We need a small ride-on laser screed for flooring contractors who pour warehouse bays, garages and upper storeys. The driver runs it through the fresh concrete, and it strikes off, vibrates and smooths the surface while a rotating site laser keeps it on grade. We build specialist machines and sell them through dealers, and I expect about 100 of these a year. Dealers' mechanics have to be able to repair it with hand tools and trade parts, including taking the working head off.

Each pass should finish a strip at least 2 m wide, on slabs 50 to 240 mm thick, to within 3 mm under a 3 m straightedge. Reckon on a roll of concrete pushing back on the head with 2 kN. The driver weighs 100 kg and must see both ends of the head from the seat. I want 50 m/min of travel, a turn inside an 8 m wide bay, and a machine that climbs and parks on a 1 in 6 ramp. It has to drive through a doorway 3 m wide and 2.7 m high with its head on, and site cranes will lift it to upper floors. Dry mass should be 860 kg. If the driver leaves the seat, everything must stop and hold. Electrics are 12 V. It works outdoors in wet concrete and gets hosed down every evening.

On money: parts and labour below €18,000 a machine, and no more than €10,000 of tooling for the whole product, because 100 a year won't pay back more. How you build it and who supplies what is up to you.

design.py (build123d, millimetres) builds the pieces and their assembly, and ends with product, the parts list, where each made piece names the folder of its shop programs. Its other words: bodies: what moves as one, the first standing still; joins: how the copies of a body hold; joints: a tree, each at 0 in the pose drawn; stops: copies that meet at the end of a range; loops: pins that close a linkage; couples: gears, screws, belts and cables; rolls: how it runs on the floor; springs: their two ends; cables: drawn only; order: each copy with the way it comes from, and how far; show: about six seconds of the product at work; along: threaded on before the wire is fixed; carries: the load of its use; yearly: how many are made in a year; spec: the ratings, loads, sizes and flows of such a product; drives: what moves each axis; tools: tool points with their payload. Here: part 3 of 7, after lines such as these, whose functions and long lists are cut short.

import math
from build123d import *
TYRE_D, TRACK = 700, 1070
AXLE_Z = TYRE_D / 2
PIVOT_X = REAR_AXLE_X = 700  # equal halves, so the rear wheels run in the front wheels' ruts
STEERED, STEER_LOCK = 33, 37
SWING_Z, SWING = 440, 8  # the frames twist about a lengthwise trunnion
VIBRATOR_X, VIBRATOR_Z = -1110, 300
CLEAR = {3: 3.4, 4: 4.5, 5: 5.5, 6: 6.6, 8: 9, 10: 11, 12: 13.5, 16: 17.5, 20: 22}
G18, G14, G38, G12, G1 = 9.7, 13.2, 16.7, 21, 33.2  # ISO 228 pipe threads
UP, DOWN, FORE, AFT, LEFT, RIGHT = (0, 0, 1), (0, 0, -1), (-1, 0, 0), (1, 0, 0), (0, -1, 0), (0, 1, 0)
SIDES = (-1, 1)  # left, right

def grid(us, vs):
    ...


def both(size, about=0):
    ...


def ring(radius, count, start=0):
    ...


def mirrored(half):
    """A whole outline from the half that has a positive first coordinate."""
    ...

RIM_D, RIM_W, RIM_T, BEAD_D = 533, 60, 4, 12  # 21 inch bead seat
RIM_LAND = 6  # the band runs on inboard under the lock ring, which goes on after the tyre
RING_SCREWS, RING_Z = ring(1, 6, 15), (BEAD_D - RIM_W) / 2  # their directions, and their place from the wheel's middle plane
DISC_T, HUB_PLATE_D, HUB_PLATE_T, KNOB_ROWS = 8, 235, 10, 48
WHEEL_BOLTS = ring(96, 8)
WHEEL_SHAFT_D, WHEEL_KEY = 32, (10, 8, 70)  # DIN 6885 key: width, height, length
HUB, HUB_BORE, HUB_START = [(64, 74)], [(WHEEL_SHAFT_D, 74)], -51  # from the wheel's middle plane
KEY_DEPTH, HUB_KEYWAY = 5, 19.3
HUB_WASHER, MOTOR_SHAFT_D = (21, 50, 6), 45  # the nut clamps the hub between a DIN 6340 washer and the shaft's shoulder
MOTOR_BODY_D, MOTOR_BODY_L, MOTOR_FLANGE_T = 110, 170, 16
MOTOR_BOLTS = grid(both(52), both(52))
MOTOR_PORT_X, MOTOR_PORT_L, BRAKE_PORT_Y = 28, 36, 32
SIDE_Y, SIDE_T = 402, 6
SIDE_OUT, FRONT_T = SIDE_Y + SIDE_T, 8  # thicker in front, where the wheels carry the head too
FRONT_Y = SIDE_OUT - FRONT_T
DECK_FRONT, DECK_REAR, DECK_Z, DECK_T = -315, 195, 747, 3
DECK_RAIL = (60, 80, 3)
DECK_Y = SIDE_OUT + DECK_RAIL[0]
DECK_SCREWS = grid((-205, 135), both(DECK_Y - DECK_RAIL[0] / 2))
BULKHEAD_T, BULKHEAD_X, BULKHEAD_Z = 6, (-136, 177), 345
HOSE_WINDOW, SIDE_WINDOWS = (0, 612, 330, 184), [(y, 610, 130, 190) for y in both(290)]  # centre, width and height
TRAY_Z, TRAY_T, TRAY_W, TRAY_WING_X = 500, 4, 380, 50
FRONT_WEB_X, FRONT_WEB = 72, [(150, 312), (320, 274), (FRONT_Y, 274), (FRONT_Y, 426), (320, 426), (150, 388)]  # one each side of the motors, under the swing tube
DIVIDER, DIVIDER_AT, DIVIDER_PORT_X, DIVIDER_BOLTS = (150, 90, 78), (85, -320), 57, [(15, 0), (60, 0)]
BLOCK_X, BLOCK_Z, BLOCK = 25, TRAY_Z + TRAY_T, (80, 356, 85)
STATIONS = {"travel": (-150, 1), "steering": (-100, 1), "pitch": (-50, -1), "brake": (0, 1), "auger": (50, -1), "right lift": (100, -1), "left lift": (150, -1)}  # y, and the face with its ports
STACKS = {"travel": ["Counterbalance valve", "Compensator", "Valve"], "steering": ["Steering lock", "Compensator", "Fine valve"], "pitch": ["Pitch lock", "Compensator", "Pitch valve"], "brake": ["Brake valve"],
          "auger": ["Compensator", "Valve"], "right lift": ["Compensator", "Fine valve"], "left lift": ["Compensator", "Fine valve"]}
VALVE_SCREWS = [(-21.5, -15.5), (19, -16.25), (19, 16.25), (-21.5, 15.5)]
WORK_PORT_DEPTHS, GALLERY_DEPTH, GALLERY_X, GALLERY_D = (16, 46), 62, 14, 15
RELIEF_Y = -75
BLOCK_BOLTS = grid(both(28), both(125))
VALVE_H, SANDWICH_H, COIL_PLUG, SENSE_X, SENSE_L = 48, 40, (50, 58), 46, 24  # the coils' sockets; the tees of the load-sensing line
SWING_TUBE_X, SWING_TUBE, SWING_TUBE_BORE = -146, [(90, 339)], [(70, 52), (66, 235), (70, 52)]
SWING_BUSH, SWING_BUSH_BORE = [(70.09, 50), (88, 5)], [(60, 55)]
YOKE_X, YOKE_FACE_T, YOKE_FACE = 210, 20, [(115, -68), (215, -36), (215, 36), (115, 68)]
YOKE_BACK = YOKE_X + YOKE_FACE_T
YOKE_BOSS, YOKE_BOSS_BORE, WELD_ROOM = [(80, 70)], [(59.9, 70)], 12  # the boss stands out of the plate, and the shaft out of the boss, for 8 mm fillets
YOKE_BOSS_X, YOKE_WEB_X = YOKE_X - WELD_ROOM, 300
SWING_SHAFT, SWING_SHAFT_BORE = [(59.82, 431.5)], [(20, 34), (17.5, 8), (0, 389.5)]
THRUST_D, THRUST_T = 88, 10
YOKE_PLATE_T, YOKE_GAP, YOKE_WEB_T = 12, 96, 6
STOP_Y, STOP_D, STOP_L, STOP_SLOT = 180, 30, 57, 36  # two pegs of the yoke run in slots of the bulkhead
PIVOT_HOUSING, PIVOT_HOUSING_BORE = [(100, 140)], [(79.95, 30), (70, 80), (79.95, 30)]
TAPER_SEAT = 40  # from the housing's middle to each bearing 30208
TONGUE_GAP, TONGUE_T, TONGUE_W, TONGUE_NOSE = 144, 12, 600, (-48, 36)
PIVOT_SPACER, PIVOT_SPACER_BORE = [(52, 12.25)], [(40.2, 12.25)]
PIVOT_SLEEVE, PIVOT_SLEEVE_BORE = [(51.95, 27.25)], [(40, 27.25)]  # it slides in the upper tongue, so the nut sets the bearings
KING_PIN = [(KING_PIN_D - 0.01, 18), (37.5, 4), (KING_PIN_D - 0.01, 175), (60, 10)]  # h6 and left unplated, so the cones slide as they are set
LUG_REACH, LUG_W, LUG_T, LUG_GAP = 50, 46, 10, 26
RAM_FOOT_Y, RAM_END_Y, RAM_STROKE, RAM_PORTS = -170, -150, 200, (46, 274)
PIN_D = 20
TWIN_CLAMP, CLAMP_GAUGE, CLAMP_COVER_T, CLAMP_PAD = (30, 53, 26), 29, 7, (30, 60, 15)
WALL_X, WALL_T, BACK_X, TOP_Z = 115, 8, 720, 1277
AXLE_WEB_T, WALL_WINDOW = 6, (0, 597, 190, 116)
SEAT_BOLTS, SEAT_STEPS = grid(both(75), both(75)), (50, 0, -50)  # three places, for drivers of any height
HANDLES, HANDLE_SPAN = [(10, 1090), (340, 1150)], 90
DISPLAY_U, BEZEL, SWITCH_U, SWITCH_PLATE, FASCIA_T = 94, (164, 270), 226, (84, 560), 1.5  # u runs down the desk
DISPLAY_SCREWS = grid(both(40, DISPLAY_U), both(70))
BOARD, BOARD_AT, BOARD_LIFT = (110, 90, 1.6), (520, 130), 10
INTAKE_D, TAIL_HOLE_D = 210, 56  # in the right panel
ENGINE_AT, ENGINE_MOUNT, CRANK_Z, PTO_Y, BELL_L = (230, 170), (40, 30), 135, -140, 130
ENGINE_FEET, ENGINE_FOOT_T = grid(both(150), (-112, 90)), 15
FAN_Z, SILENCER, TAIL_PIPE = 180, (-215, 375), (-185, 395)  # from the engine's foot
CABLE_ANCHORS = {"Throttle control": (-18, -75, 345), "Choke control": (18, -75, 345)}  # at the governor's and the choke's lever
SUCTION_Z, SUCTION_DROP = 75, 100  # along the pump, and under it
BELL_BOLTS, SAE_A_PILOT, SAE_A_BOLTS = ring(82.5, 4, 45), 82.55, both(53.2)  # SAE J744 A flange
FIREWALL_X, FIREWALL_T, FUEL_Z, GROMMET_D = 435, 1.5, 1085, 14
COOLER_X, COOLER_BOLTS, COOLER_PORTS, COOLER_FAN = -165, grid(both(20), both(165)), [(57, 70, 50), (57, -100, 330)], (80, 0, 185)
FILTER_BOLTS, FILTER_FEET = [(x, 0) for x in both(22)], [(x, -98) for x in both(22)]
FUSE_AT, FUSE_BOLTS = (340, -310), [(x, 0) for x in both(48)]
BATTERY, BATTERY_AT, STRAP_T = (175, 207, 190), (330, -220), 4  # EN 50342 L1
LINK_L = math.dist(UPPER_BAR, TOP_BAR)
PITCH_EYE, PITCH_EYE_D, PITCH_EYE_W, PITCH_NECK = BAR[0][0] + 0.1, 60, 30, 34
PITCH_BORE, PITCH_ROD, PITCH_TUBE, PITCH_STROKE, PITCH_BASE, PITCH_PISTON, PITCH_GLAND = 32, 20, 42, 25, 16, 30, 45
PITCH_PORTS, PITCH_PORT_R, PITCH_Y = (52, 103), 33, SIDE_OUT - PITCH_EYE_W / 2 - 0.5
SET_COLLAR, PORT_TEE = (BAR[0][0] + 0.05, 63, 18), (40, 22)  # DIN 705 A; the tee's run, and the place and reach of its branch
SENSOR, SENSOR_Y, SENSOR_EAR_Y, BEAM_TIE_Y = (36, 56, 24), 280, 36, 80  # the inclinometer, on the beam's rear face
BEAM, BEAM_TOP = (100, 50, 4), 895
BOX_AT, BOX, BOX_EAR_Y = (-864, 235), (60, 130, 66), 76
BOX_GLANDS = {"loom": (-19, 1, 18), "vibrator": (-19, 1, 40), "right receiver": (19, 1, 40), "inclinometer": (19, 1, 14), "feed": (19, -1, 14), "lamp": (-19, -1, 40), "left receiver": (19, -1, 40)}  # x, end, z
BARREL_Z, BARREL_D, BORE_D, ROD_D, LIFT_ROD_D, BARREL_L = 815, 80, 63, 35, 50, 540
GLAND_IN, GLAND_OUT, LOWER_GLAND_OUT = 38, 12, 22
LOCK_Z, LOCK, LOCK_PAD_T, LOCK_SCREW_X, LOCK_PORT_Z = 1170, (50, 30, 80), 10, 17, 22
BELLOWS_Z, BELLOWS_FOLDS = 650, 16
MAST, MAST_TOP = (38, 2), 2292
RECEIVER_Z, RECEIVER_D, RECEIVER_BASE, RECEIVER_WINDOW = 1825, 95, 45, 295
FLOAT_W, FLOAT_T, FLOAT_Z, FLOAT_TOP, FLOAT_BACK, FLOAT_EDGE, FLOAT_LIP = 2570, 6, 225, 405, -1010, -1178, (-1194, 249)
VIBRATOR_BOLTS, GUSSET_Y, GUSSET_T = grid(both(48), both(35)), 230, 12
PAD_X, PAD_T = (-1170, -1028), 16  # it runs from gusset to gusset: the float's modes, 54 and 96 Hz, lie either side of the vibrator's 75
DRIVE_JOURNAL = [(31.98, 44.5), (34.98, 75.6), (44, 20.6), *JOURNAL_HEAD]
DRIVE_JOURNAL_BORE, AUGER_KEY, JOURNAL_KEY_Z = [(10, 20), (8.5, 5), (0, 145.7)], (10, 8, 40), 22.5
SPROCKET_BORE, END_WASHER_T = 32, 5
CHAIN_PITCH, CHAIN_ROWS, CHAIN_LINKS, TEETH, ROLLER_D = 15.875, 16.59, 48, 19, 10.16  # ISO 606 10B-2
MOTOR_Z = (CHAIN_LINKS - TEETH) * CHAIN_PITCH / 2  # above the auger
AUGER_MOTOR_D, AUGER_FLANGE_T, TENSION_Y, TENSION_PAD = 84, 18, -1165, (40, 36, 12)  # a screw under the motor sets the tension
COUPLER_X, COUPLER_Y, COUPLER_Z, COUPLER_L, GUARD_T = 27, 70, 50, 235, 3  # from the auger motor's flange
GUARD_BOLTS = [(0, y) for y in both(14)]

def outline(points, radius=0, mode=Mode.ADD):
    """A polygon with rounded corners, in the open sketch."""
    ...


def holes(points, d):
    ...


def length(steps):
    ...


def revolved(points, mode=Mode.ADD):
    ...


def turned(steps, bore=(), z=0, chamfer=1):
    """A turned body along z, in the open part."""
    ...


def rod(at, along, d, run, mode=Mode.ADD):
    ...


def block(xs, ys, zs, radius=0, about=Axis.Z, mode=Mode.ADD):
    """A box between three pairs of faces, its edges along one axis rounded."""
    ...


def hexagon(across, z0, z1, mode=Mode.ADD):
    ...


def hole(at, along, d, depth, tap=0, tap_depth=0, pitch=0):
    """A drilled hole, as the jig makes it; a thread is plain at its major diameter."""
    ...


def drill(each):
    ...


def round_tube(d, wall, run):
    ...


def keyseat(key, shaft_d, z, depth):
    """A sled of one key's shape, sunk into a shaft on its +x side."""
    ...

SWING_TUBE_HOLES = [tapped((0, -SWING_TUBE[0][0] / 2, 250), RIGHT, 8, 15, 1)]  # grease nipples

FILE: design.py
def make_key(key):
    with BuildPart() as bar:
        with BuildSketch(Plane.YZ):
            SlotOverall(key[2], key[0], rotation=90)
        extrude(amount=key[1])
    return bar.part


def make_linch_pin():
    with BuildPart() as pin:
        rod((-28, 0, 0), AFT, 6, 40)
        block((10, 20), both(6), both(5), 2)
        with Locations(Location((35, 0, 5), (0, -15, 0))):
            Torus(20, 1.7)
    return pin.part


R_CLIP_D, R_CLIP_L = 4, 78  # DIN 11024


def make_r_clip():
    grip, loop, turn, y = (PIN_D + R_CLIP_D) / 2 + 0.05, 2.4 * R_CLIP_D, 2 * R_CLIP_D, 3.2 * R_CLIP_D
    x = math.sqrt((grip + turn) ** 2 - y ** 2)  # the bends before and behind the pin have their centres at (-x, y) and (x, y)
    back = -x - math.sqrt((turn + loop) ** 2 - (y - loop) ** 2)
    f, g, tip = loop / (loop + turn), grip / (grip + turn), R_CLIP_L + back - loop - R_CLIP_D / 2
    with BuildPart() as clip:
        with BuildLine() as wire:
            arc = Line((tip, 0), (back, 0))
            for end in ((back - f * (x + back), loop + f * (y - loop)), (-g * x, g * y), (g * x, g * y), (x + 0.77 * turn, y - 0.64 * turn)):
                arc = TangentArc(arc @ 1, end, tangent=arc % 1)
        with BuildSketch(Plane((tip, 0, 0), z_dir=FORE)):
            Circle(R_CLIP_D / 2)
        sweep(path=wire.line)
    return clip.part


def make_lifting_eye():
    with BuildPart() as eye:
        turned([(16, 30), (35, 12)], z=-30)
        with Locations(Location((0, 0, 36), (90, 0, 0))):
            Torus(23, 6.5)
    return eye.part


def make_twin_clamp(bore=0, high=TWIN_CLAMP[2]):  # its two halves are drawn as one
    w, run, _ = TWIN_CLAMP
    with BuildPart() as clamp:
        block(both(w / 2), both(run / 2), (0, high), 2)
        drill([hole((0, 0, 0), UP, 8.5, high), *[hole((-w / 2, y, high / 2), AFT, bore, w) for y in both(CLAMP_GAUGE / 2) if bore]])
    return clamp.part


def make_beam_tie():
    w, h, wall = BEAM
    with BuildPart() as tie:
        block(both(w / 2 + 2), both(h / 2 + 2), (0, 9), 2 * wall + 2)
        block((-30, -16), (-h / 2 - 10, -h / 2), (-2, 11), 1.5)
        block(both(w / 2), both(h / 2), (-2, 11), 2 * wall, mode=Mode.SUBTRACT)
    return tie.part


PLUG_RIBS = (-12, -8, -4)  # free, the ribs stand 0.5 prouder; they are drawn folded back as they sit in the tube


def make_tube_plug(section):
    w, h, wall = section
    with BuildPart() as plug:
        block(both(w / 2), both(h / 2), (0, 3), 2 * wall)
        block(both(w / 2 - wall - 1), both(h / 2 - wall - 1), (-14, 0), wall)
        for z in PLUG_RIBS:
            block(both(w / 2 - wall), both(h / 2 - wall), (z, z + 1), wall)
        block(both(w / 2 - wall - 3), both(h / 2 - wall - 3), (-14, 0), wall, mode=Mode.SUBTRACT)
    return plug.part


def make_mast_plug():
    with BuildPart() as plug:
        bore = MAST[0] - 2 * MAST[1]
        turned([(bore - 2, 14), (MAST[0], 4)], z=-14)
        for z in PLUG_RIBS:
            rod((0, 0, z), UP, bore, 1)
    return plug.part


def make_buffer(size, thread):
    with BuildPart() as buffer:
        rod((0, 0, 0), UP, *size)
        drill([hole((0, 0, 0), UP, thread, 12), hole((0, 0, size[1]), DOWN, thread, 12)])
    return buffer.part


def make_standoff():
    with BuildPart() as standoff:
        hexagon(5.5, 0, BOARD_LIFT)
        rod((0, 0, 0), DOWN, 3, 6)
        rod((0, 0, BOARD_LIFT), DOWN, 3, 7, Mode.SUBTRACT)
    return standoff.part


def make_lid_knob():
    with BuildPart() as knob:
        turned([(6, 12), (14, 10), (30, 12)], z=-12, chamfer=0.6)
        drill([hole((*p, 10), UP, 10, 12) for p in ring(17, 6)])
    return knob.part


def make_clamp_lever():
    with BuildPart() as lever:
        turned([(8, 20), (17, 18)], z=-20, chamfer=0.6)
        rod((0, 0, 12), (1, 0, 0.3), 9, 58)
    return lever.part


def make_bow_handle():
    with BuildPart() as handle:
        block(both(8), both(HANDLE_SPAN / 2 + 10), (0, 30), 8, Axis.X)
        block(both(8), both(HANDLE_SPAN / 2 + 10), (0, 10))
        block(both(8), both(HANDLE_SPAN / 2 - 10), (-8, 20), 6, Axis.X, Mode.SUBTRACT)
        drill([hole((0, y, 0), UP, 6, 14) for y in both(HANDLE_SPAN / 2)])
    return handle.part


# ---- Bought: running gear
def make_tyre():
    seat, top, lip = RIM_D / 2 - 1, TYRE_D / 2, RIM_W / 2 - BEAD_D
    knobs = [(0, [(338, -8), (top, -7), (top, 7), (338, 8)])]
    for s in SIDES:
        knobs += [(0.5, [(336, s * 11), (348, s * 12), (344, s * 26), (332, s * 23)]), (0, [(330, s * 25), (341, s * 31), (327, s * 43), (318, s * 35)])]
    step = 360 / KNOB_ROWS
    with BuildPart() as tyre:
        revolved([(r, z) for z, r in mirrored([(lip, seat), (lip, 279), (30, 281), (40, 298), (39, 318), (28, 334), (12, 341)])])
        cut = [(phase, Solid.revolve(Face(Wire.make_polygon([(r, 0, z) for r, z in shape])), 0.6 * step, Axis.Z)) for phase, shape in knobs]
        add([knob.rotate(Axis.Z, (row + phase - 0.3) * step) for phase, knob in cut for row in range(KNOB_ROWS)], clean=False)
    return tyre.part


def make_wheel_motor():  # its nose holds the disc brake, two taper roller bearings, the shaft seal and the dirt lip
    with BuildPart() as motor:
        turned([(MOTOR_BODY_D - 6, 30), (MOTOR_BODY_D, 45), (MOTOR_BODY_D - 10, 75), (MOTOR_BODY_D, 20)], z=-MOTOR_BODY_L, chamfer=3)
        for x in both(MOTOR_PORT_X):
            rod((x, 0, -MOTOR_BODY_L), DOWN, 30, MOTOR_PORT_L)
        rod((0, BRAKE_PORT_Y, -MOTOR_BODY_L), DOWN, 18, MOTOR_PORT_L)
        turned([(120, 62), (74, 8)], chamfer=3)
        block(both(66), both(66), (0, MOTOR_FLANGE_T), 14)
        drill([hole((*p, 0), UP, 12, MOTOR_FLANGE_T) for p in MOTOR_BOLTS] + [hole((0, 0, -30), UP, MOTOR_SHAFT_D + 0.1, 100)])
    return motor.part


WHEEL_KEY_Z, LINCH_Z = HUB_START + 36, HUB_START + 104


def make_wheel_shaft():
    with BuildPart() as shaft:
        turned([(MOTOR_SHAFT_D, 105.9), (WHEEL_SHAFT_D - 0.02, 72), (20, 42)], z=HUB_START - 105.9)
        keyseat(WHEEL_KEY, WHEEL_SHAFT_D, WHEEL_KEY_Z, KEY_DEPTH)
        rod((-15, 0, LINCH_Z), AFT, 6.1, 30, Mode.SUBTRACT)
    return shaft.part


def valve_body(high):
    block(both(36), both(23), (0, high), 3)
    drill([hole((*p, 0), UP, CLEAR[5], high) for p in VALVE_SCREWS])


def make_valve(coils=SIDES):
    with BuildPart() as valve:
        valve_body(VALVE_H)
        for s in coils:
            rod((s * 36, 0, 25), (s, 0, 0), 44, 56)
            rod((s * 92, 0, 25), (s, 0, 0), 28, 14)  # with a push pin, to work it by hand
            block(sorted((s * COIL_PLUG[0], s * 78)), both(14), (45, 70), 3)
    return valve.part


def make_sandwich(cartridge):
    with BuildPart() as plate:
        valve_body(SANDWICH_H)
        for s in SIDES:
            rod((s * 36, 0, SANDWICH_H / 2), (s, 0, 0), *cartridge)
    return plate.part


def make_compensator():
    with BuildPart() as plate:
        valve_body(SANDWICH_H)
        rod((-36, 0, SANDWICH_H / 2), FORE, 24, 22)
        rod((36, 0, SANDWICH_H / 2), AFT, 12, SENSE_X - 36)
        rod((SENSE_X, -SENSE_L / 2, SANDWICH_H / 2), RIGHT, 14, SENSE_L)
    return plate.part


def make_flow_divider():
    w, run, h = DIVIDER
    with BuildPart() as divider:
        block(both(w / 2 - 36), both(run / 2 - 3), (0, h - 3), 16, Axis.X)
        for s in SIDES:
            block(sorted((s * (w / 2 - 36), s * w / 2)), both(run / 2), (0, h), 6, Axis.X)
        drill([hole((*p, 0), UP, 8, 16) for p in DIVIDER_BOLTS])
    return divider.part


def make_port_plug():
    with BuildPart() as plug:
        turned([(G38, 10), (22, 4)], z=-10, chamfer=0.6)
        hexagon(8, -3, 4, Mode.SUBTRACT)
    return plug.part


def make_lift_lock():
    with BuildPart() as lock:
        block(both(LOCK[0] / 2), both(LOCK[2] / 2), (0, LOCK[1]), 3)
        for y in both(LOCK_PORT_Z):
            rod((0, y, 0), UP, 19, LOCK[1] + 22)
        drill([hole((x, 0, 0), UP, CLEAR[6], LOCK[1]) for x in both(LOCK_SCREW_X)])
    return lock.part


def make_rod_wiper(rod_d, seat):
    r, (d, high) = rod_d / 2, seat
    with BuildPart() as wiper:
        revolved([(r + 0.5, 0), (d / 2, 0), (d / 2, high), (d / 2 - 1.5, high), (r + 1, high + 3), (r - 0.2, high + 3), (r - 0.2, high + 1.5)])
    return wiper.part


def pitch_eye(x, way):
    """A bushed eye about z, and its neck."""
    rod((x, 0, -PITCH_EYE_W / 2), UP, PITCH_EYE_D, PITCH_EYE_W)
    block(sorted((x, x + way * PITCH_NECK)), both(14), both(PITCH_EYE_W / 2 - 2))
    rod((x, 0, -PITCH_EYE_W / 2), UP, PITCH_EYE, PITCH_EYE_W, Mode.SUBTRACT)


def make_pitch_cylinder():
    room = PITCH_PISTON + PITCH_STROKE
    with BuildPart() as barrel:
        pitch_eye(0, 1)
        rod((PITCH_NECK, 0, 0), AFT, PITCH_TUBE, PITCH_BASE + room + PITCH_GLAND)
        for x in PITCH_PORTS:
            rod((x, 0, 0), UP, 22, PITCH_PORT_R)
        drill([hole((PITCH_NECK + PITCH_BASE, 0, 0), AFT, d, run) for d, run in ((PITCH_BORE, room), (PITCH_ROD + 0.1, room + PITCH_GLAND))])
        drill([hole((x, 0, PITCH_PORT_R), DOWN, G14, 12) for x in PITCH_PORTS])
    return barrel.part


def make_pitch_rod():  # at half stroke, the beam is level
    tail = PITCH_NECK + PITCH_BASE + PITCH_STROKE / 2
    with BuildPart() as ram:
        pitch_eye(LINK_L, -1)
        rod((tail, 0, 0), AFT, PITCH_BORE - 0.1, PITCH_PISTON)
        rod((tail, 0, 0), AFT, PITCH_ROD, LINK_L - PITCH_NECK - tail)
    return ram.part


def make_port_tee():
    run, branch = PORT_TEE
    with BuildPart() as tee:
        turned([(G14, 10), (15, run)], z=-10, chamfer=0.6)
        hexagon(19, 0, 7)
        rod((0, 0, branch), RIGHT, 14, branch)
    return tee.part


def make_inclinometer():
    w, run, h = SENSOR
    with BuildPart() as sensor:
        block(both(w / 2), both(run / 2), (0, h), 4)
        block(both(9), both(SENSOR_EAR_Y + 9), (0, 3), 4)
        rod((0, 0, h), UP, 14, 12)  # M12 plug
        drill([hole((0, y, 0), UP, CLEAR[6], 3) for y in both(SENSOR_EAR_Y)])
    return sensor.part


def make_bellows():
    """Coated fabric; its folds unroll to 450 mm."""
    run = BARREL_Z - LOWER_GLAND_OUT - BELLOWS_Z
    wave = [(41 if k % 2 else 27.5, 13 + k * (run - 17) / (2 * BELLOWS_FOLDS)) for k in range(2 * BELLOWS_FOLDS + 1)]
    with BuildPart() as bellows:
        revolved([(24.8, 0), (28, 0), (28, 10), *wave, (42, run - 1), (42, run + 6), (39.8, run + 6), (39.8, run), *[(r - 1, z) for r, z in wave[::-1]], (24.8, 12)])
    return bellows.part


def make_relief_valve():
    with BuildPart() as valve:
        turned([(15.95, 8), (11, 22), (20, 12), (18, 40)], z=-42, chamfer=0.6)
        hexagon(24, 0, 10)
    return valve.part


def make_grease_nipple():
    with BuildPart() as nipple:
        turned([(8, 6), (4.5, 9), (6.5, 4)], z=-6, chamfer=0.6)
        hexagon(9, 0, 4)
    return nipple.part


def make_drain_cock():
    with BuildPart() as cock:
        turned([(8, 20), (12, 10), (12, 30), (20, 28), (11, 20)], z=-30, chamfer=0.6)
        hexagon(19, 0, 8)
        block((8, 14), both(4), (38, 74), 1.5)
    return cock.part


def make_edge_trim(opening, t):
    """It lines a window in a plate of thickness t."""
    w, h = opening[2:]
    with BuildPart() as trim:
        block(both(w / 2 + 2.5), both(h / 2 + 2.5), (-2, t + 2), 22.5)
        block(both(w / 2 + 3), both(h / 2 + 3), (0, t), mode=Mode.SUBTRACT)
        block(both(w / 2), both(h / 2), (0, t), 20)
        block(both(w / 2 - 3), both(h / 2 - 3), (-2, t + 2), 17, mode=Mode.SUBTRACT)
    return trim.part


# ---- Bought: power pack
def make_engine():
    crank = Vector(0, 0, CRANK_Z)
    with BuildPart() as engine:
        block(both(125), (PTO_Y, 110), (0, 250), 28, Axis.Y)
        block(both(168), (-136, 106), (0, ENGINE_FOOT_T), 12)
        for s in SIDES:  # finned cylinders in a V of 90 degrees, with their rocker covers
            with Locations(Location(crank + (0, -15, 0), (0, s * 45, 0))):
                with Locations((0, 0, 150)):
                    Box(96, 110, 130)
                with Locations(*[(0, 0, z) for z in range(130, 200, 16)]):
                    Box(120, 136, 5)
            rod((s * 120, -70, 290), LEFT, 30, 45)
        rod((0, 110, FAN_Z), RIGHT, 340, 70)  # fan shroud and screen
        rod((0, 180, FAN_Z), RIGHT, INTAKE_D, 25)
        rod((0, -10, 250), UP, 90, 120)
        block(both(32), (-62, -30), (330, 360), 4, Axis.Y)  # control plate
        for anchor in CABLE_ANCHORS.values():
            rod(anchor, RIGHT, 10, 15)
        rod((0, -10, 370), UP, 230, 68)  # air cleaner
        rod((SILENCER[0] - 20, -115, 290), AFT, 36, 140 + 20 - SILENCER[0])  # manifold, silencer in its guard, and a tail pipe that stands out of the right panel
        rod((SILENCER[0], -115, 290), UP, 32, SILENCER[1] - 290 + 18)
        rod((SILENCER[0], -115, SILENCER[1]), RIGHT, 28, 35)
        rod((SILENCER[0], -80, SILENCER[1]), RIGHT, 124, 240)
        rod((TAIL_PIPE[0], 160, TAIL_PIPE[1]), RIGHT, 30, SIDE_OUT + 24 - ENGINE_AT[1] - 160)
        rod((TAIL_PIPE[0], 160, TAIL_PIPE[1]), RIGHT, 27, 120, Mode.SUBTRACT)
        rod((140, -60, 85), RIGHT, 70, 130)  # starter
        drill([hole((*p, 0), UP, CLEAR[8], ENGINE_FOOT_T) for p in ENGINE_FEET] + [hole((x, PTO_Y, CRANK_Z + z), RIGHT, 8, 18) for x, z in BELL_BOLTS])
        rod((0, PTO_Y, CRANK_Z), RIGHT, 35.1, 79.1, Mode.SUBTRACT)
    return engine.part


def make_crankshaft():  # SAE J609, 1 inch keyed
    with BuildPart() as crank:
        turned([(35, 84), (25.4, 56)], z=-79)
        block((0, 15.5), both(3.17), (14, 58))
    return crank.part


def make_coupling():
    with BuildPart() as coupling:
        turned([(65, 52), (60, 8), (65, 52)], [(25.4, 57), (0, 16), (19.05, 39)], 5)
        block((0, 15.7), both(3.17), (5, 62), mode=Mode.SUBTRACT)
        block((0, 11.9), both(2.38), (78, 117), mode=Mode.SUBTRACT)
    return coupling.part


def make_bell_housing():
    with BuildPart() as bell:
        turned([(190, 10), (124, BELL_L - 26), (134, 16)], [(112, BELL_L - 16), (SAE_A_PILOT + 0.05, 16)])
        drill([hole((*p, 0), UP, CLEAR[8], 10) for p in BELL_BOLTS] + [hole((0, y, BELL_L), DOWN, 10, 16) for y in SAE_A_BOLTS])
    return bell.part


def make_pump():
    with BuildPart() as pump:
        with BuildSketch():
            SlotOverall(132, 60, rotation=90)
            Circle(48)
            holes([(0, y) for y in SAE_A_BOLTS], CLEAR[10])
        extrude(amount=12)
        rod((0, 0, 0), DOWN, SAE_A_PILOT, 6)
        block(both(48), both(38), (12, 120), 18)
        rod((0, 0, SUCTION_Z), FORE, 30, 60)  # outlet, and the inlet with its elbow
        rod((0, 0, SUCTION_Z), LEFT, 46, SUCTION_DROP + 22)
        rod((0, -SUCTION_DROP, SUCTION_Z), AFT, 40, 45)
        block(both(30), (38, 70), (78, 116), 4)  # the load-sensing controller
        rod((0, 0, -6), UP, 22.1, 59.1, Mode.SUBTRACT)
    return pump.part


def make_pump_shaft():
    with BuildPart() as shaft:
        turned([(19.05, 37), (22, 66)], z=-50)
        block((0, 11.7), both(2.38), (-46, -20))
    return shaft.part


def make_filler_cap():
    with BuildPart() as cap:
        turned([(62, 22)], [(48, 16), (0, 6)], chamfer=1.5)
        drill([hole((*p, 0), UP, 8, 22) for p in ring(33, 12)])
        rod((0, 0, 16), DOWN, 4, 150)
    return cap.part


DIP_OUTLET = (-30, 0, 14)


def make_dip_pipe(depth, tap=False):
    """An elbow in a tank's top, with a pipe down into it."""
    with BuildPart() as pipe:
        rod((0, 0, 0), DOWN, 10, depth)
        rod((0, 0, 0), DOWN, G38, 12)
        hexagon(22, 0, 24)
        rod(DIP_OUTLET, AFT, 12, -DIP_OUTLET[0])
        if tap:
            block((-5, 32), both(4), (24, 34), 2)
    return pipe.part


def make_grommet():
    with BuildPart() as grommet:
        turned([(20, 2), (GROMMET_D, FIREWALL_T), (16, 2)], [(6, 4 + FIREWALL_T)], -2, 0.5)
    return grommet.part


def make_intake_duct():
    run = SIDE_OUT - ENGINE_AT[1] - 185
    with BuildPart() as duct:
        turned([(INTAKE_D + 6, run - 4), (INTAKE_D + 20, 4)], [(INTAKE_D, run)], chamfer=0.5)
    return duct.part


def make_oil_cooler():
    with BuildPart() as cooler:
        block(both(33), both(177), (0, 6), 6)
        block(both(32), both(150), (6, 356), 5, Axis.Y)
        rod(COOLER_FAN, FORE, 90, 48)
        rod((32, *COOLER_FAN[1:]), AFT, 255, 22)
        for mouth in COOLER_PORTS:
            rod(mouth, FORE, 28, 25)
        for z in range(50, 320, 14):
            block((-32, -26), both(136), (z, z + 8), mode=Mode.SUBTRACT)
        drill([hole((*p, 0), UP, CLEAR[6], 6) for p in COOLER_BOLTS])
    return cooler.part

def make_filter_head():
    with BuildPart() as head:
        turned([(25.4, 16), (98, 12), (64, 48)], z=-76)
        rod((-50, 0, -28), AFT, 36, 100)
        drill([hole((*p, 0), DOWN, 6, 12) for p in FILTER_BOLTS])
    return head.part


def make_filter_can():
    with BuildPart() as can:
        turned([(94, 140), (97, 6)], [(0, 126), (25.4, 20)], -206, 0)
        fillet(can.edges().group_by(Axis.Z)[0], 12)
    return can.part


def make_fuse_holder():
    with BuildPart() as holder:
        block(both(38), both(22), (0, 34), 5)
        block(both(58), both(10), (0, 4), 5)
        drill([hole((*p, 0), UP, CLEAR[6], 4) for p in FUSE_BOLTS])
    return holder.part


BATTERY_POSTS = [(55, y, BATTERY[2] + 16) for y in both(72)]


def make_battery():
    with BuildPart() as battery:
        block(both(BATTERY[0] / 2), both(BATTERY[1] / 2), (0, BATTERY[2]), 6)
        chamfer(battery.edges().group_by(Axis.Z)[-1], 3)
        for post in BATTERY_POSTS:
            rod(post, DOWN, 18, 16)
    return battery.part


SEAT_SWITCH = (0, 140, -14)  # the plug of the switch under its cushion


def make_seat():
    with BuildPart() as seat:
        with BuildSketch(Plane.XZ):
            outline([(-160, 0), (200, 0), (260, 288), (210, 300), (160, 70), (-160, 62)], 22)
        extrude(amount=215, both=True)
        fillet(seat.faces().filter_by(Axis.Y).edges(), 16)
        rod(SEAT_SWITCH, UP, 16, -SEAT_SWITCH[2])
        drill([hole((*p, 0), UP, 8, 18) for p in SEAT_BOLTS])
    return seat.part


# ---- Bought: controls, lamp and receivers
DISPLAY_KEYS = [*grid((-38, -20, -2, 16), both(72)), *[(42, y) for y in (-27, -9, 9, 27, 72)]]
SCREEN = ((-46, 26), both(50), (20, 22))


def make_display():
    with BuildPart() as display:
        block(both(65), both(96), (0, 8), 10)
        for u in both(50):  # its frame swells at the corners
            block(both(15, u), both(103), (0, 8), 10)
        block(both(59), both(92), (8, 22), 6)
        block(both(14), both(40), (-18, 0), 4)  # its keyed plug
        block(*SCREEN, mode=Mode.SUBTRACT)
        block((-49, 35), both(84), (21.5, 22), 2, mode=Mode.SUBTRACT)  # the keypad lies a step deep, with a bar between its keys
        for u, y in grid((-29, -11, 7), both(72)):
            block(both(0.6, u), both(9, y), (21.5, 22))
        rod((-54, 72, 22), UP, 7, 1)
        drill([hole((u - DISPLAY_U, y, 0), UP, 4, 9) for u, y in DISPLAY_SCREWS])
    return display.part


def make_display_screen():
    with BuildPart() as screen:
        block(*SCREEN)
    return screen.part


def make_display_keys():
    with BuildPart() as keys:
        for u, y in DISPLAY_KEYS:
            block(both(5.5, u), both(6.5, y), (21.5 if u < 35 else 22, 24), 1.5)
    return keys.part


CONTROL_DEPTH = 42


def make_control(head, grip=None, screws=0, ticks=0):
    """A 22 mm panel control: its head as turned steps, a grip as (length, width, top), and the screws or the dial's ticks on its flange."""
    flange, high = head[0]
    with BuildPart() as control:
        turned([(19, CONTROL_DEPTH - 16), (22, 16), *head], z=-CONTROL_DEPTH)
        if grip:
            block(both(grip[0] / 2), both(grip[1] / 2), (length(head), grip[2]), 1.5)
        for p in ring(flange / 2 - 4.5, screws, 90):
            rod((*p, high), UP, 5, 1.5)
        if ticks:
            with PolarLocations(flange / 2 - 4, ticks, start_angle=110, angular_range=140, endpoint=True), Locations((0, 0, high)):
                Box(5, 0.8, 0.6, mode=Mode.SUBTRACT)
    return control.part


LAMP_Z = 58


def make_lamp_body():
    with BuildPart() as lamp:
        with BuildSketch(Plane.YZ.offset(-30)):
            with Locations((0, LAMP_Z)):
                RectangleRounded(124, 98, 26)
        extrude(amount=20)
        with BuildSketch(Plane.YZ.offset(-10)):
            with Locations((0, LAMP_Z)):
                RectangleRounded(116, 90, 24)
        extrude(amount=42, taper=22)
        block(both(14), both(24), (0, 22), 3)
        rod((0, 0, 0), DOWN, 8, 16)
        block((-30, -20), both(52), both(40, LAMP_Z), 20, Axis.X, Mode.SUBTRACT)
    return lamp.part


def make_lamp_lens():
    with BuildPart() as lens:
        block((-28, -20), both(52), both(40, LAMP_Z), 20, Axis.X)
        for y in range(-36, 37, 8):  # flutes
            rod((-27, y, LAMP_Z - 32), UP, 6, 64)
        for z in range(-24, 25, 8):
            rod((-26.6, -46, LAMP_Z + z), RIGHT, 5.5, 92)
    return lens.part


def make_junction_box():
    w, run, h = BOX
    with BuildPart() as box:
        block(both(w / 2 - 1), both(run / 2 - 1), (0, h), 6)
        block(both(w / 2), both(run / 2), (h - 14, h), 7)
        block(both(10), both(BOX_EAR_Y + 9), (0, 3), 4)
        for x, s, z in BOX_GLANDS.values():
            rod((x, s * (run / 2 - 1), z), (0, s, 0), 16, 20)
        for p in grid(both(w / 2 - 8), both(run / 2 - 8)):  # the lid's screws
            rod((*p, h), UP, 7, 1.5)
        block(both(w / 2 - 4), both(run / 2 - 4), (3, h - 3), 3, mode=Mode.SUBTRACT)
        drill([hole((0, y, 0), UP, CLEAR[6], 3) for y in both(BOX_EAR_Y)])
    return box.part


def make_receiver():
    with BuildPart() as receiver:
        turned([(RECEIVER_D - 2, RECEIVER_BASE), (70, RECEIVER_WINDOW), (RECEIVER_D - 4, 9)], [(MAST[0], RECEIVER_BASE + RECEIVER_WINDOW + 9)], chamfer=2)
        rod((-40, 0, 18), FORE, 14, 58)  # clamp lever
        rod((-92, 0, 14), (-0.3, 0, 1), 12, 36)
        rod((40, 0, 18), AFT, 18, 40)  # CAN plug
    return receiver.part


def make_receiver_window():
    with BuildPart() as glass:
        round_tube(RECEIVER_D, (RECEIVER_D - 70) / 2, RECEIVER_WINDOW)
    return glass.part


# ---- Bought: head
SPROCKET_R, SPROCKET_T, SPROCKET_HUB, SPROCKET_L = CHAIN_PITCH / 2 / math.sin(math.pi / TEETH), 9, 79, 45


def make_sprocket():
    with BuildPart() as sprocket:
        with BuildSketch(*[Plane.XY.offset(z - SPROCKET_T / 2) for z in both(CHAIN_ROWS / 2)]):
            Circle(51.5)
            with PolarLocations(SPROCKET_R, TEETH):
                Circle(0.505 * ROLLER_D, mode=Mode.SUBTRACT)
                Polygon((-1.5, -4.8), (6, -8), (6, 8), (-1.5, 4.8), align=None, mode=Mode.SUBTRACT)
        extrude(amount=SPROCKET_T)
        rod((0, 0, (CHAIN_ROWS + SPROCKET_T) / 2), DOWN, SPROCKET_HUB, SPROCKET_L)
        Hole(SPROCKET_BORE / 2)
        block((0, HUB_KEYWAY), both(AUGER_KEY[0] / 2), both(SPROCKET_L), mode=Mode.SUBTRACT)
    return sprocket.part


def make_chain():
    run, pins, half = MOTOR_Z / CHAIN_PITCH, [], CHAIN_ROWS + 1.5
    for k in range(CHAIN_LINKS // 2):
        pins.append(Vector(k * CHAIN_PITCH, SPROCKET_R) if k < run else Vector(MOTOR_Z, 0) + Vector(0, SPROCKET_R).rotate(Axis.Z, (run - k) * 360 / TEETH))
    pins += [Vector(MOTOR_Z, 0) - p for p in pins]
    with BuildPart() as chain:
        with BuildSketch(*[Plane.XY.offset(z) for z in (-CHAIN_ROWS, -3.4, 0, CHAIN_ROWS - 3.4)]):
            with Locations((MOTOR_Z / 2, 0)):
                SlotCenterToCenter(MOTOR_Z, 2 * SPROCKET_R + 14.7)
                SlotCenterToCenter(MOTOR_Z, 2 * SPROCKET_R - 14.7, mode=Mode.SUBTRACT)
        extrude(amount=3.4)
        add([Solid.make_cylinder(ROLLER_D / 2, 2 * half, Plane(p - (0, 0, half))) for p in pins])
    return chain.part


def make_auger_motor():
    with BuildPart() as motor:
        with BuildSketch(Plane.XZ):
            SlotOverall(132, 56)
            Circle(47)
            holes([(x, 0) for x in SAE_A_BOLTS], CLEAR[12])
        extrude(amount=-AUGER_FLANGE_T)
        for y, d, run in ((-6, SAE_A_PILOT, 6), (16, AUGER_MOTOR_D, 94), (110, 94, 42), (152, 88, 18)):
            rod((0, y, 0), RIGHT, d, run)
        block(both(44), both(24, COUPLER_Y), (0, COUPLER_Z), 4)
        drill([hole((x, COUPLER_Y, COUPLER_Z), DOWN, G12, 16) for x in both(COUPLER_X)] + [hole((0, -6, 0), RIGHT, 35.1, 60)])
        drill([hole((x, COUPLER_Y + y, COUPLER_Z), DOWN, 6, 11) for x, y in GUARD_BOLTS])
    return motor.part


def make_auger_motor_shaft():
    with BuildPart() as shaft:
        turned([DRIVE_JOURNAL[0], (35, 85.1)], [*DRIVE_JOURNAL_BORE[:2], (0, 104.6)])
        keyseat(AUGER_KEY, SPROCKET_BORE, JOURNAL_KEY_Z, KEY_DEPTH)
    return shaft.part


def make_quick_coupler():  # ISO 7241-A, 1/2 inch, with the hose's ferrule
    with BuildPart() as coupler:
        turned([(G12, 15), (24, 45), (38, 42), (27, 58), (21, 28), (29, COUPLER_L - 173)], z=-15)
        for z in (0, 100, 130):
            hexagon(27, z, z + 22)
        drill([hole((*p, COUPLER_L - 56), UP, 4, 52) for p in ring(16, 8)])  # the crimp's flutes
    return coupler.part


def make_dust_cap():
    with BuildPart() as cap:
        turned([(40, 8), (32, 36)], [(26, 38), (0, 6)])
    return cap.part


VIBRATOR_FOOT = FLOAT_Z + FLOAT_T + PAD_T - VIBRATOR_Z


def make_vibrator():
    with BuildPart() as motor:
        rod((0, -52, 0), RIGHT, 80, 104)
        for s in SIDES:  # end shields and the cups over the weights
            rod((0, s * 52, 0), (0, s, 0), 100, 10)
            rod((0, s * 62, 0), (0, s, 0), 92, 46)
        fillet(motor.faces().filter_by(Axis.Y).sort_by(Axis.Y)[0].edges() + motor.faces().sort_by(Axis.Y)[-1].edges(), 8)
        block(both(60), both(48), (VIBRATOR_FOOT, VIBRATOR_FOOT + 10), 10)
        block(both(28), both(46), (VIBRATOR_FOOT, 0))
        block(both(35), both(36), (20, 80), 8)  # terminal box and its lid
        block(both(37), both(38), (80, 92), 9)
        rod((-35, 0, 62), FORE, 20, 18)
        for p in grid(both(28), both(29)):
            rod((*p, 92), UP, 7, 2)
        for s, (x, z) in grid(SIDES, ring(45, 4, 45)):  # ribs along the cups
            rod((x, s * 62, z), (0, s, 0), 9, 34)
        for s, (x, z) in grid(SIDES, ring(51, 4, 30)):  # lugs and screws of the end shields
            rod((x, s * 52, z), (0, s, 0), 13, 10)
            rod((x, s * 62, z), (0, s, 0), 8.5, 5)
        drill([hole((*p, VIBRATOR_FOOT), UP, CLEAR[8], 10) for p in VIBRATOR_BOLTS])
        drill([hole((0, y, 0), DOWN, 4, 50) for y in both(96)])  # drains
        drill([hole((0, -46, 0), RIGHT, 51, 92), hole((0, -100, 0), RIGHT, 15.1, 200), *[hole((0, s * 64, 0), (0, s, 0), 84, 38) for s in SIDES]])
    return motor.part


def make_vibrator_rotor():  # two weights of 0.0041 kg m
    with BuildPart() as rotor:
        rod((0, -95, 0), RIGHT, 15, 190)
        rod((0, -45.8, 0), RIGHT, 50, 91.6)
        for s in SIDES:
            rod((0, s * 72, 0), (0, s, 0), 76, 16)
            block(both(40), sorted((s * 72, s * 88)), (10, 40), mode=Mode.SUBTRACT)
    return rotor.part


# ---- Bought: taper roller bearing 30208, flanged bearing unit UCF207 and steering ram, to their data sheets
TAPER_BORE = 40  # bore
TAPER_OD = 80  # outside diameter
TAPER_T = 19.75  # width in all, back to back
TAPER_B = 18  # width of the inner ring
TAPER_CW = 16  # width of the outer ring
TAPER_RI = 1.5  # inner ring: corner radius at the back, smallest
TAPER_RO = 1.5  # outer ring: corner radius at the back, smallest
TAPER_ROLLER = 9.4  # roller diameter, middle
TAPER_N = 17  # rollers
TAPER_ANGLE = 13.856  # outer raceway from the axis
TAPER_LEAN = 11.992  # roller axis from the shaft's axis
TAPER_APEX = -131.026  # height where the cones meet
TAPER_S = 144.387  # from there to the roller's middle


def make_taper_outer_ring():
    slope = math.tan(math.radians(TAPER_ANGLE))
    with BuildPart() as ring:
        Cylinder(TAPER_OD / 2, TAPER_CW, align=(Align.CENTER, Align.CENTER, Align.MIN))
        fillet(ring.edges().filter_by(GeomType.CIRCLE).sort_by(Axis.Z)[0], TAPER_RO)
        Cone(0.04 - TAPER_APEX * slope, 0.04 + (TAPER_CW - TAPER_APEX) * slope, TAPER_CW, align=(Align.CENTER, Align.CENTER, Align.MIN), mode=Mode.SUBTRACT)
    return ring.part


def make_taper_inner_ring():
    half = math.radians(TAPER_ANGLE - TAPER_LEAN)  # the roller's own taper
    slope = math.tan(math.radians(TAPER_LEAN) - half)
    long = 0.68 * TAPER_B
    low, high = TAPER_T - 0.87 * TAPER_B, TAPER_T - 0.19 * TAPER_B  # the raceway lies between two ribs
    r_low, r_high = (low - TAPER_APEX) * slope + 0.05, (high - TAPER_APEX) * slope + 0.05
    cage = (TAPER_BORE + TAPER_OD) / 4 + 0.2 * TAPER_ROLLER
    flare = 0.41 * TAPER_B * math.tan(math.radians(TAPER_LEAN))
    with BuildPart() as ring:
        with Locations((0, 0, (low + high) / 2)):
            Cone(cage - flare, cage + flare, 0.82 * TAPER_B)
            Cone(cage - flare - 0.12 * TAPER_ROLLER, cage + flare - 0.12 * TAPER_ROLLER, 0.82 * TAPER_B, mode=Mode.SUBTRACT)
        with Locations(*[Rot(0, 0, 360 * k / TAPER_N) * Pos(0, 0, TAPER_APEX) * Rot(0, TAPER_LEAN, 0) * Pos(0, 0, TAPER_S) for k in range(TAPER_N)]):
            Cone((TAPER_S - long / 2) * math.tan(half), (TAPER_S + long / 2) * math.tan(half), long)
        with BuildSketch(Plane.XZ):
            Polygon((TAPER_BORE / 2, TAPER_T - TAPER_B), (r_low + 0.12 * TAPER_ROLLER, TAPER_T - TAPER_B), (r_low + 0.12 * TAPER_ROLLER, low), (r_low, low), (r_high, high),
                    (r_high + 0.35 * TAPER_ROLLER, high), (r_high + 0.35 * TAPER_ROLLER, TAPER_T), (TAPER_BORE / 2, TAPER_T), align=None)
        revolve(axis=Axis.Z)
        fillet(ring.edges().filter_by(GeomType.CIRCLE).group_by(Axis.Z)[-1].sort_by(SortBy.RADIUS)[0], TAPER_RI)
    return ring.part


UCF_A = 117  # side of the flange
UCF_W = 90  # hub diameter at the flange
UCF_E = 92  # bolt spacing
UCF_HOLE = 14  # bolt hole
UCF_G = 16  # flange thickness
UCF_HUB = 34  # height of the housing
UCF_I = 19  # height of the bearing's middle
UCF_BORE = 35  # shaft diameter
UCF_SEAT = 72  # ball seat of the insert
UCF_B = 42.9  # inner ring's length
UCF_SHORT = 17.5  # inner ring from the middle to its short end
UCF_BO = 20  # insert's outer ring width
UCF_RIM = 46.1  # inner ring's outside
UCF_GRUB = 8  # two grub screws, 120 degrees apart
UCF_KEY = 4  # hexagon key for them
UCF_END = 7  # grub screws from the long end


def make_ucf_housing():
    with BuildPart() as housing:
        with BuildSketch():
            RectangleRounded(UCF_A, UCF_A, (UCF_A - UCF_E) / 2)
        extrude(amount=UCF_G)
        fillet(housing.edges().group_by(Axis.Z)[-1], 1.5)
        with Locations((0, 0, UCF_G)):
            Cone(UCF_W / 2 - 0.5, 0.46 * UCF_W, UCF_HUB - UCF_G, align=(Align.CENTER, Align.CENTER, Align.MIN))
        with Locations(Pos(0, 0, (UCF_G + UCF_HUB) / 2 + 1) * Rot(0, 0, -90) * Rot(0, 90, 0)):  # the grease nipple
            Cylinder(3.5, UCF_W / 2 + 4, align=(Align.CENTER, Align.CENTER, Align.MIN))
            Cylinder(2.2, UCF_W / 2 + 8, align=(Align.CENTER, Align.CENTER, Align.MIN))
        with Locations((0, 0, UCF_I)):
            Sphere(UCF_SEAT / 2 + 0.05, mode=Mode.SUBTRACT)  # the insert swivels in this seat
        with Locations((0, 0, UCF_I / 2)):
            Box(UCF_SEAT + 0.1, UCF_BO + 0.6, UCF_I, mode=Mode.SUBTRACT)  # the insert goes in here, turned on edge
        Cylinder(0.42 * UCF_A, 0.7 * UCF_G, mode=Mode.SUBTRACT)  # the back is hollow
        with GridLocations(UCF_E, UCF_E, 2, 2):
            Cylinder(UCF_HOLE / 2, 3 * UCF_G, mode=Mode.SUBTRACT)
    return housing.part


def make_ucf_outer_ring():
    with BuildPart() as ring:
        Sphere(UCF_SEAT / 2)
        Cylinder(UCF_SEAT, UCF_BO, mode=Mode.INTERSECT)
        Cylinder(UCF_RIM / 2 + 0.05, UCF_BO, mode=Mode.SUBTRACT)
        with Locations((0, 0, -UCF_BO / 2), (0, 0, UCF_BO / 2)):
            Cylinder(0.2 * UCF_RIM + 0.3 * UCF_SEAT, 2.4, mode=Mode.SUBTRACT)  # the seals lie a little deep
    return Pos(0, 0, UCF_I) * ring.part


def make_ucf_inner_ring():
    with BuildPart() as ring:
        Cylinder(UCF_RIM / 2, UCF_B, align=(Align.CENTER, Align.CENTER, Align.MIN))
        chamfer(ring.edges().filter_by(GeomType.CIRCLE), 0.6)
        Cylinder(UCF_BORE / 2, 3 * UCF_B, mode=Mode.SUBTRACT)
        for turn in (-100, 20):
            side = Pos(0, 0, UCF_B - UCF_END) * Rot(0, 0, turn) * Pos(UCF_RIM / 2, 0, 0) * Rot(0, 90, 0)
            with Locations(side):
                Cylinder(UCF_GRUB / 2, 1.6, mode=Mode.SUBTRACT)  # a grub screw, just under the surface
            with BuildSketch(Plane(side)):
                RegularPolygon(UCF_KEY / math.sqrt(3), 6)
            extrude(amount=-3, mode=Mode.SUBTRACT)
    return Pos(0, 0, UCF_I - UCF_SHORT) * ring.part


RAM_BORE = 40  # bore
RAM_ROD = 25  # rod diameter
RAM_CLOSED = 375  # from pin to pin, closed
RAM_TUBE = 50  # tube's outside diameter
RAM_PIN = 20  # pin diameter
RAM_EYE = 40  # eye's or fork's outside diameter
RAM_EYE_W = 25  # width of the eye or fork, along the pin
RAM_SLOT = 0  # gap in the fork (0 = an eye)
RAM_NECK = 24.0  # from a pin to the shoulder behind it
RAM_BASE = 18  # thickness of the base
RAM_PISTON = 32  # length of the piston
RAM_GLAND = 65.0  # length of the gland that guides the rod
RAM_PORT = 13.2  # port thread's outside diameter


def ram_helper(x, way):
    with BuildPart() as end:  # an eye, or a fork when SLOT isn't 0
        with Locations(Location((x, 0, 0), (90, 0, 0))):
            Cylinder(RAM_EYE / 2, RAM_EYE_W)
        with Locations((x + way * RAM_NECK / 2, 0, 0)):
            Box(RAM_NECK, RAM_EYE_W, RAM_EYE * 0.8)
        with Locations(Location((x, 0, 0), (90, 0, 0))):
            Cylinder(RAM_PIN / 2 + 0.1, RAM_EYE_W, mode=Mode.SUBTRACT)
        if RAM_SLOT:
            with Locations((x, 0, 0)):
                Box(RAM_EYE + 3, RAM_SLOT, RAM_EYE + 3, mode=Mode.SUBTRACT)
    return end.part


def make_ram_barrel():
    front = RAM_CLOSED - RAM_NECK - 12
    with BuildPart() as barrel:
        with Locations(Location(((RAM_NECK + front) / 2, 0, 0), (0, 90, 0))):
            Cylinder(RAM_TUBE / 2, front - RAM_NECK)
        chamfer(barrel.edges().filter_by(GeomType.CIRCLE), 2)
        with BuildSketch(Plane.YZ.offset(front - 10)):
            Circle(RAM_TUBE / 2)
            Circle(RAM_TUBE / 2 - 1, mode=Mode.SUBTRACT)
        extrude(amount=1.5, mode=Mode.SUBTRACT)  # the joint of the screwed gland
        for x in (RAM_NECK + RAM_BASE + 4, front - RAM_GLAND):  # oil ports
            with Locations((x, 0, RAM_TUBE / 4 + 5)):
                Cylinder(RAM_PORT / 2 + 4, RAM_TUBE / 2 + 10)
            with Locations((x, 0, RAM_TUBE / 2 + 4)):
                Cylinder(RAM_PORT / 2, 12, mode=Mode.SUBTRACT)
        with Locations(Location(((RAM_NECK + RAM_BASE + front - RAM_GLAND) / 2, 0, 0), (0, 90, 0))):
            Cylinder(RAM_BORE / 2, front - RAM_GLAND - RAM_NECK - RAM_BASE, mode=Mode.SUBTRACT)
        with Locations(Location((front - RAM_GLAND / 2, 0, 0), (0, 90, 0))):
            Cylinder(RAM_ROD / 2 + 0.05, RAM_GLAND + 2, mode=Mode.SUBTRACT)
        add(ram_helper(0, 1))
    return barrel.part


def make_ram_rod():
    tail = RAM_NECK + RAM_BASE
    with BuildPart() as rod:
        with Locations(Location((tail + RAM_PISTON / 2, 0, 0), (0, 90, 0))):
            Cylinder(RAM_BORE / 2 - 0.05, RAM_PISTON)
        with Locations(Location(((tail + RAM_CLOSED - RAM_NECK + 2) / 2, 0, 0), (0, 90, 0))):
            Cylinder(RAM_ROD / 2, RAM_CLOSED - RAM_NECK + 2 - tail)
        add(ram_helper(RAM_CLOSED, -1))
    return rod.part


# ---- Where every copy sits: PLACES[name] lists (body, location)
PLACES = {}
REAR = Pos(PIVOT_X, 0, 0) * Rot(0, 0, STEERED)


def put(name, body, *places, on=Location()):
    PLACES.setdefault(name, []).extend((body, on * place) for place in places)


def at(point, z=UP, x=None):
    return Plane(point, x_dir=x, z_dir=z).location


def spot(place, *point):
    return (place * Pos(*point)).position


def way(place, direction=UP):
    return spot(place, *direction) - place.position


def lengthwise(y, t):
    """For a plate drawn in x and z, from y to y + t."""
    return at((0, y + t, 0), LEFT, AFT)


def pair(y, t, x=0, z=0):
    """The same on both sides, from y outward."""
    return [Pos(x, 0, z) * lengthwise(v, t) for v in (-y - t, y)]


def across(x, y=0, z=0):
    """For a plate drawn in y and z, from x rearward."""
    return at((x, y, z), AFT, RIGHT)


def on_sides(points, y, facing=1):
    """Screws in both flanks, their heads outward or inward."""
    return [at((x, s * y, z), (0, s * facing, 0)) for s in SIDES for x, z in points]


def on_level(points, z, facing=UP):
    return [at((*p, z), facing) for p in points]


# Wheels
WHEELS = {f"{end} {side} wheel": (body, frame * at((x, s * TRACK / 2, AXLE_Z), (0, s, 0), AFT))
          for end, body, frame, x in (("front", "front", Location(), 0), ("rear", "rear", REAR, REAR_AXLE_X)) for side, s in zip(("left", "right"), SIDES)}
for wheel, (body, axle) in WHEELS.items():
    hub, flange, hub_end = axle * Rot(0, 0, 22.5), axle * Pos(0, 0, SIDE_OUT - TRACK / 2), HUB_START + length(HUB)
    put("Wheel motor", body, flange * Rot(0, 0, 180 * ("right" in wheel)))  # turned over on the right, so that one line drives both sides ahead
    put("Wheel motor bolt, thread lock", body, *on_level(MOTOR_BOLTS, -FRONT_T if body == "front" else -SIDE_T, DOWN), on=flange)
    for name, z in (("Wheel motor shaft", 0), ("Tyre", 0), ("Wheel disc", -DISC_T / 2), ("Rim band", -RIM_W / 2 - RIM_LAND), ("Rim bead", -RING_Z), ("Lock ring", RING_Z), ("Hub", HUB_START), ("Hub plate", DISC_T / 2), ("Hub washer", hub_end), ("Hub nut, thread lock", hub_end + HUB_WASHER[2]), ("Linch pin", LINCH_Z)):
        put(name, wheel, Pos(0, 0, z), on=hub)
    put("Lock ring screw, thread lock", wheel, *[at(Vector(p) * (RIM_D / 2 - RIM_T - 0.1) + (0, 0, RING_Z), -Vector(p)) for p in RING_SCREWS], on=hub)
    put("Wheel bolt, thread lock", wheel, *on_level(WHEEL_BOLTS, DISC_T / 2 + HUB_PLATE_T), on=hub)
    put("Wheel key", wheel, Pos(WHEEL_SHAFT_D / 2 - KEY_DEPTH, 0, WHEEL_KEY_Z), on=hub)

# Front frame
RAIL_AT = [at((DECK_FRONT, s * (DECK_Y - DECK_RAIL[0] / 2), DECK_Z - DECK_RAIL[1] / 2), AFT, RIGHT) for s in SIDES]
put("Front side plate", "front", *pair(FRONT_Y, FRONT_T))
put("Bulkhead", "front", *[across(x) for x in BULKHEAD_X])
put("Front axle web", "front", across(-FRONT_WEB_X - AXLE_WEB_T), across(FRONT_WEB_X))
put("Window trim", "front", *[across(x, *HOSE_WINDOW[:2]) for x in BULKHEAD_X])
put("Side window trim", "front", *[across(x, *side[:2]) for x in BULKHEAD_X for side in SIDE_WINDOWS])
put("Deck nut", "front", *on_level(DECK_SCREWS, DECK_Z, DOWN))
put("Deck rail", "front", *RAIL_AT)
put("Rail plug", "front", *[rail * end for rail in RAIL_AT for end in (Rot(180, 0, 0), Pos(0, 0, DECK_REAR - DECK_FRONT))])
put("Deck", "front", Pos(0, 0, DECK_Z))
put("Deck screw, thread lock", "front", *on_level(DECK_SCREWS, DECK_Z + DECK_T))
put("Valve tray", "front", Pos(0, 0, TRAY_Z))
MANIFOLD = Pos(BLOCK_X, 0, BLOCK_Z)
put("Valve block", "front", MANIFOLD)
put("Valve block bolt, thread lock", "front", *on_level(BLOCK_BOLTS, -TRAY_T, DOWN), on=MANIFOLD)
put("Port plug", "front", *[at((x, -BLOCK[1] / 2, BLOCK[2] - GALLERY_DEPTH), LEFT) for x in both(GALLERY_X)], on=MANIFOLD)
put("Relief valve", "front", at((-BLOCK[0] / 2, RELIEF_Y, BLOCK[2] - GALLERY_DEPTH), FORE), on=MANIFOLD)
STACK_SCREWS, VALVE_PLACES = ("Valve screw", "Stack screw", "Long stack screw"), {}
for station, stack in STACKS.items():
    for k, name in enumerate(stack):
        VALVE_PLACES[station] = MANIFOLD * Pos(0, STATIONS[station][0], BLOCK[2] + k * SANDWICH_H)
        put(name, "front", VALVE_PLACES[station])
    put(STACK_SCREWS[len(stack) - 1], "front", *on_level(VALVE_SCREWS, VALVE_H), on=VALVE_PLACES[station])
DIVIDER_PLACE = Pos(*DIVIDER_AT, BLOCK_Z)
put("Flow divider", "front", DIVIDER_PLACE)
put("Divider bolt, thread lock", "front", *on_level(DIVIDER_BOLTS, -TRAY_T, DOWN), on=DIVIDER_PLACE)

# Swing trunnion, king pin and steering
SWING_AXIS, PIVOT = across(SWING_TUBE_X, 0, SWING_Z), Pos(PIVOT_X, 0, SWING_Z)
SHAFT_X = YOKE_BOSS_X + length(YOKE_BOSS) + WELD_ROOM - length(SWING_SHAFT)
put("Swing tube", "front", SWING_AXIS)
put("Swing bush", "front", Pos(0, 0, SWING_BUSH[0][1]) * Rot(180, 0, 0), Pos(0, 0, length(SWING_TUBE) - SWING_BUSH[0][1]), on=SWING_AXIS)
put("Grease nipple", "front", at(SWING_TUBE_HOLES[0]["at"], LEFT), on=SWING_AXIS)
put("Grease nipple", "yoke", at((0, PIVOT_HOUSING[0][0] / 2, 0), RIGHT), on=PIVOT)
put("Swing stop", "yoke", *[across(YOKE_BACK - STOP_L, y, SWING_Z) for y in both(STOP_Y)])
put("Swing shaft", "yoke", across(SHAFT_X, 0, SWING_Z))
put("Thrust plate", "yoke", across(SHAFT_X - THRUST_T, 0, SWING_Z))
put("Thrust bolt, thread lock", "yoke", at((SHAFT_X - THRUST_T, 0, SWING_Z), FORE))
put("Yoke face", "yoke", across(YOKE_X, 0, SWING_Z))
put("Yoke boss", "yoke", across(YOKE_BOSS_X, 0, SWING_Z))
put("Yoke plate", "yoke", Pos(0, 0, -YOKE_GAP / 2 - YOKE_PLATE_T), Pos(0, 0, YOKE_GAP / 2), on=PIVOT)
put("Yoke web", "yoke", Pos(YOKE_WEB_X, 0, SWING_Z) * lengthwise(-YOKE_WEB_T / 2, YOKE_WEB_T))
put("Pivot housing", "yoke", Pos(0, 0, -length(PIVOT_HOUSING) / 2), on=PIVOT)
for end in (PIVOT * Rot(180, 0, 0), PIVOT):
    put("Steering stop", "yoke", Pos(0, 0, YOKE_GAP / 2 + YOKE_PLATE_T), on=end)
    put("Pivot bearing cup", "yoke", Pos(0, 0, TAPER_SEAT), on=end)
    put("Pivot bearing cone", "rear", Pos(0, 0, TAPER_SEAT), on=end)
    put("Pivot seal", "yoke", Pos(0, 0, length(PIVOT_HOUSING) / 2 - 8), on=end)
TONGUE_FOOT, CONE_Z = -TONGUE_GAP / 2 - TONGUE_T, TAPER_SEAT + TAPER_T
put("Pivot spacer", "rear", *on_level([(0, 0)], -CONE_Z, DOWN), *on_level([(0, 0)], TONGUE_FOOT, DOWN), on=PIVOT)
put("Pivot sleeve", "rear", Pos(0, 0, CONE_Z), on=PIVOT)
put("King pin", "rear", Pos(0, 0, CONE_Z + length(PIVOT_SLEEVE) - length(KING_PIN[:-1])), on=PIVOT)
put("King pin nut", "rear", at((0, 0, TONGUE_FOOT - length(PIVOT_SPACER)), DOWN), on=PIVOT)
RAM_FOOT = Pos(YOKE_BACK + LUG_REACH, RAM_FOOT_Y, SWING_Z)
RAM_END = REAR * Pos(WALL_X - LUG_REACH, RAM_END_Y, SWING_Z) * Rot(0, 0, 180)
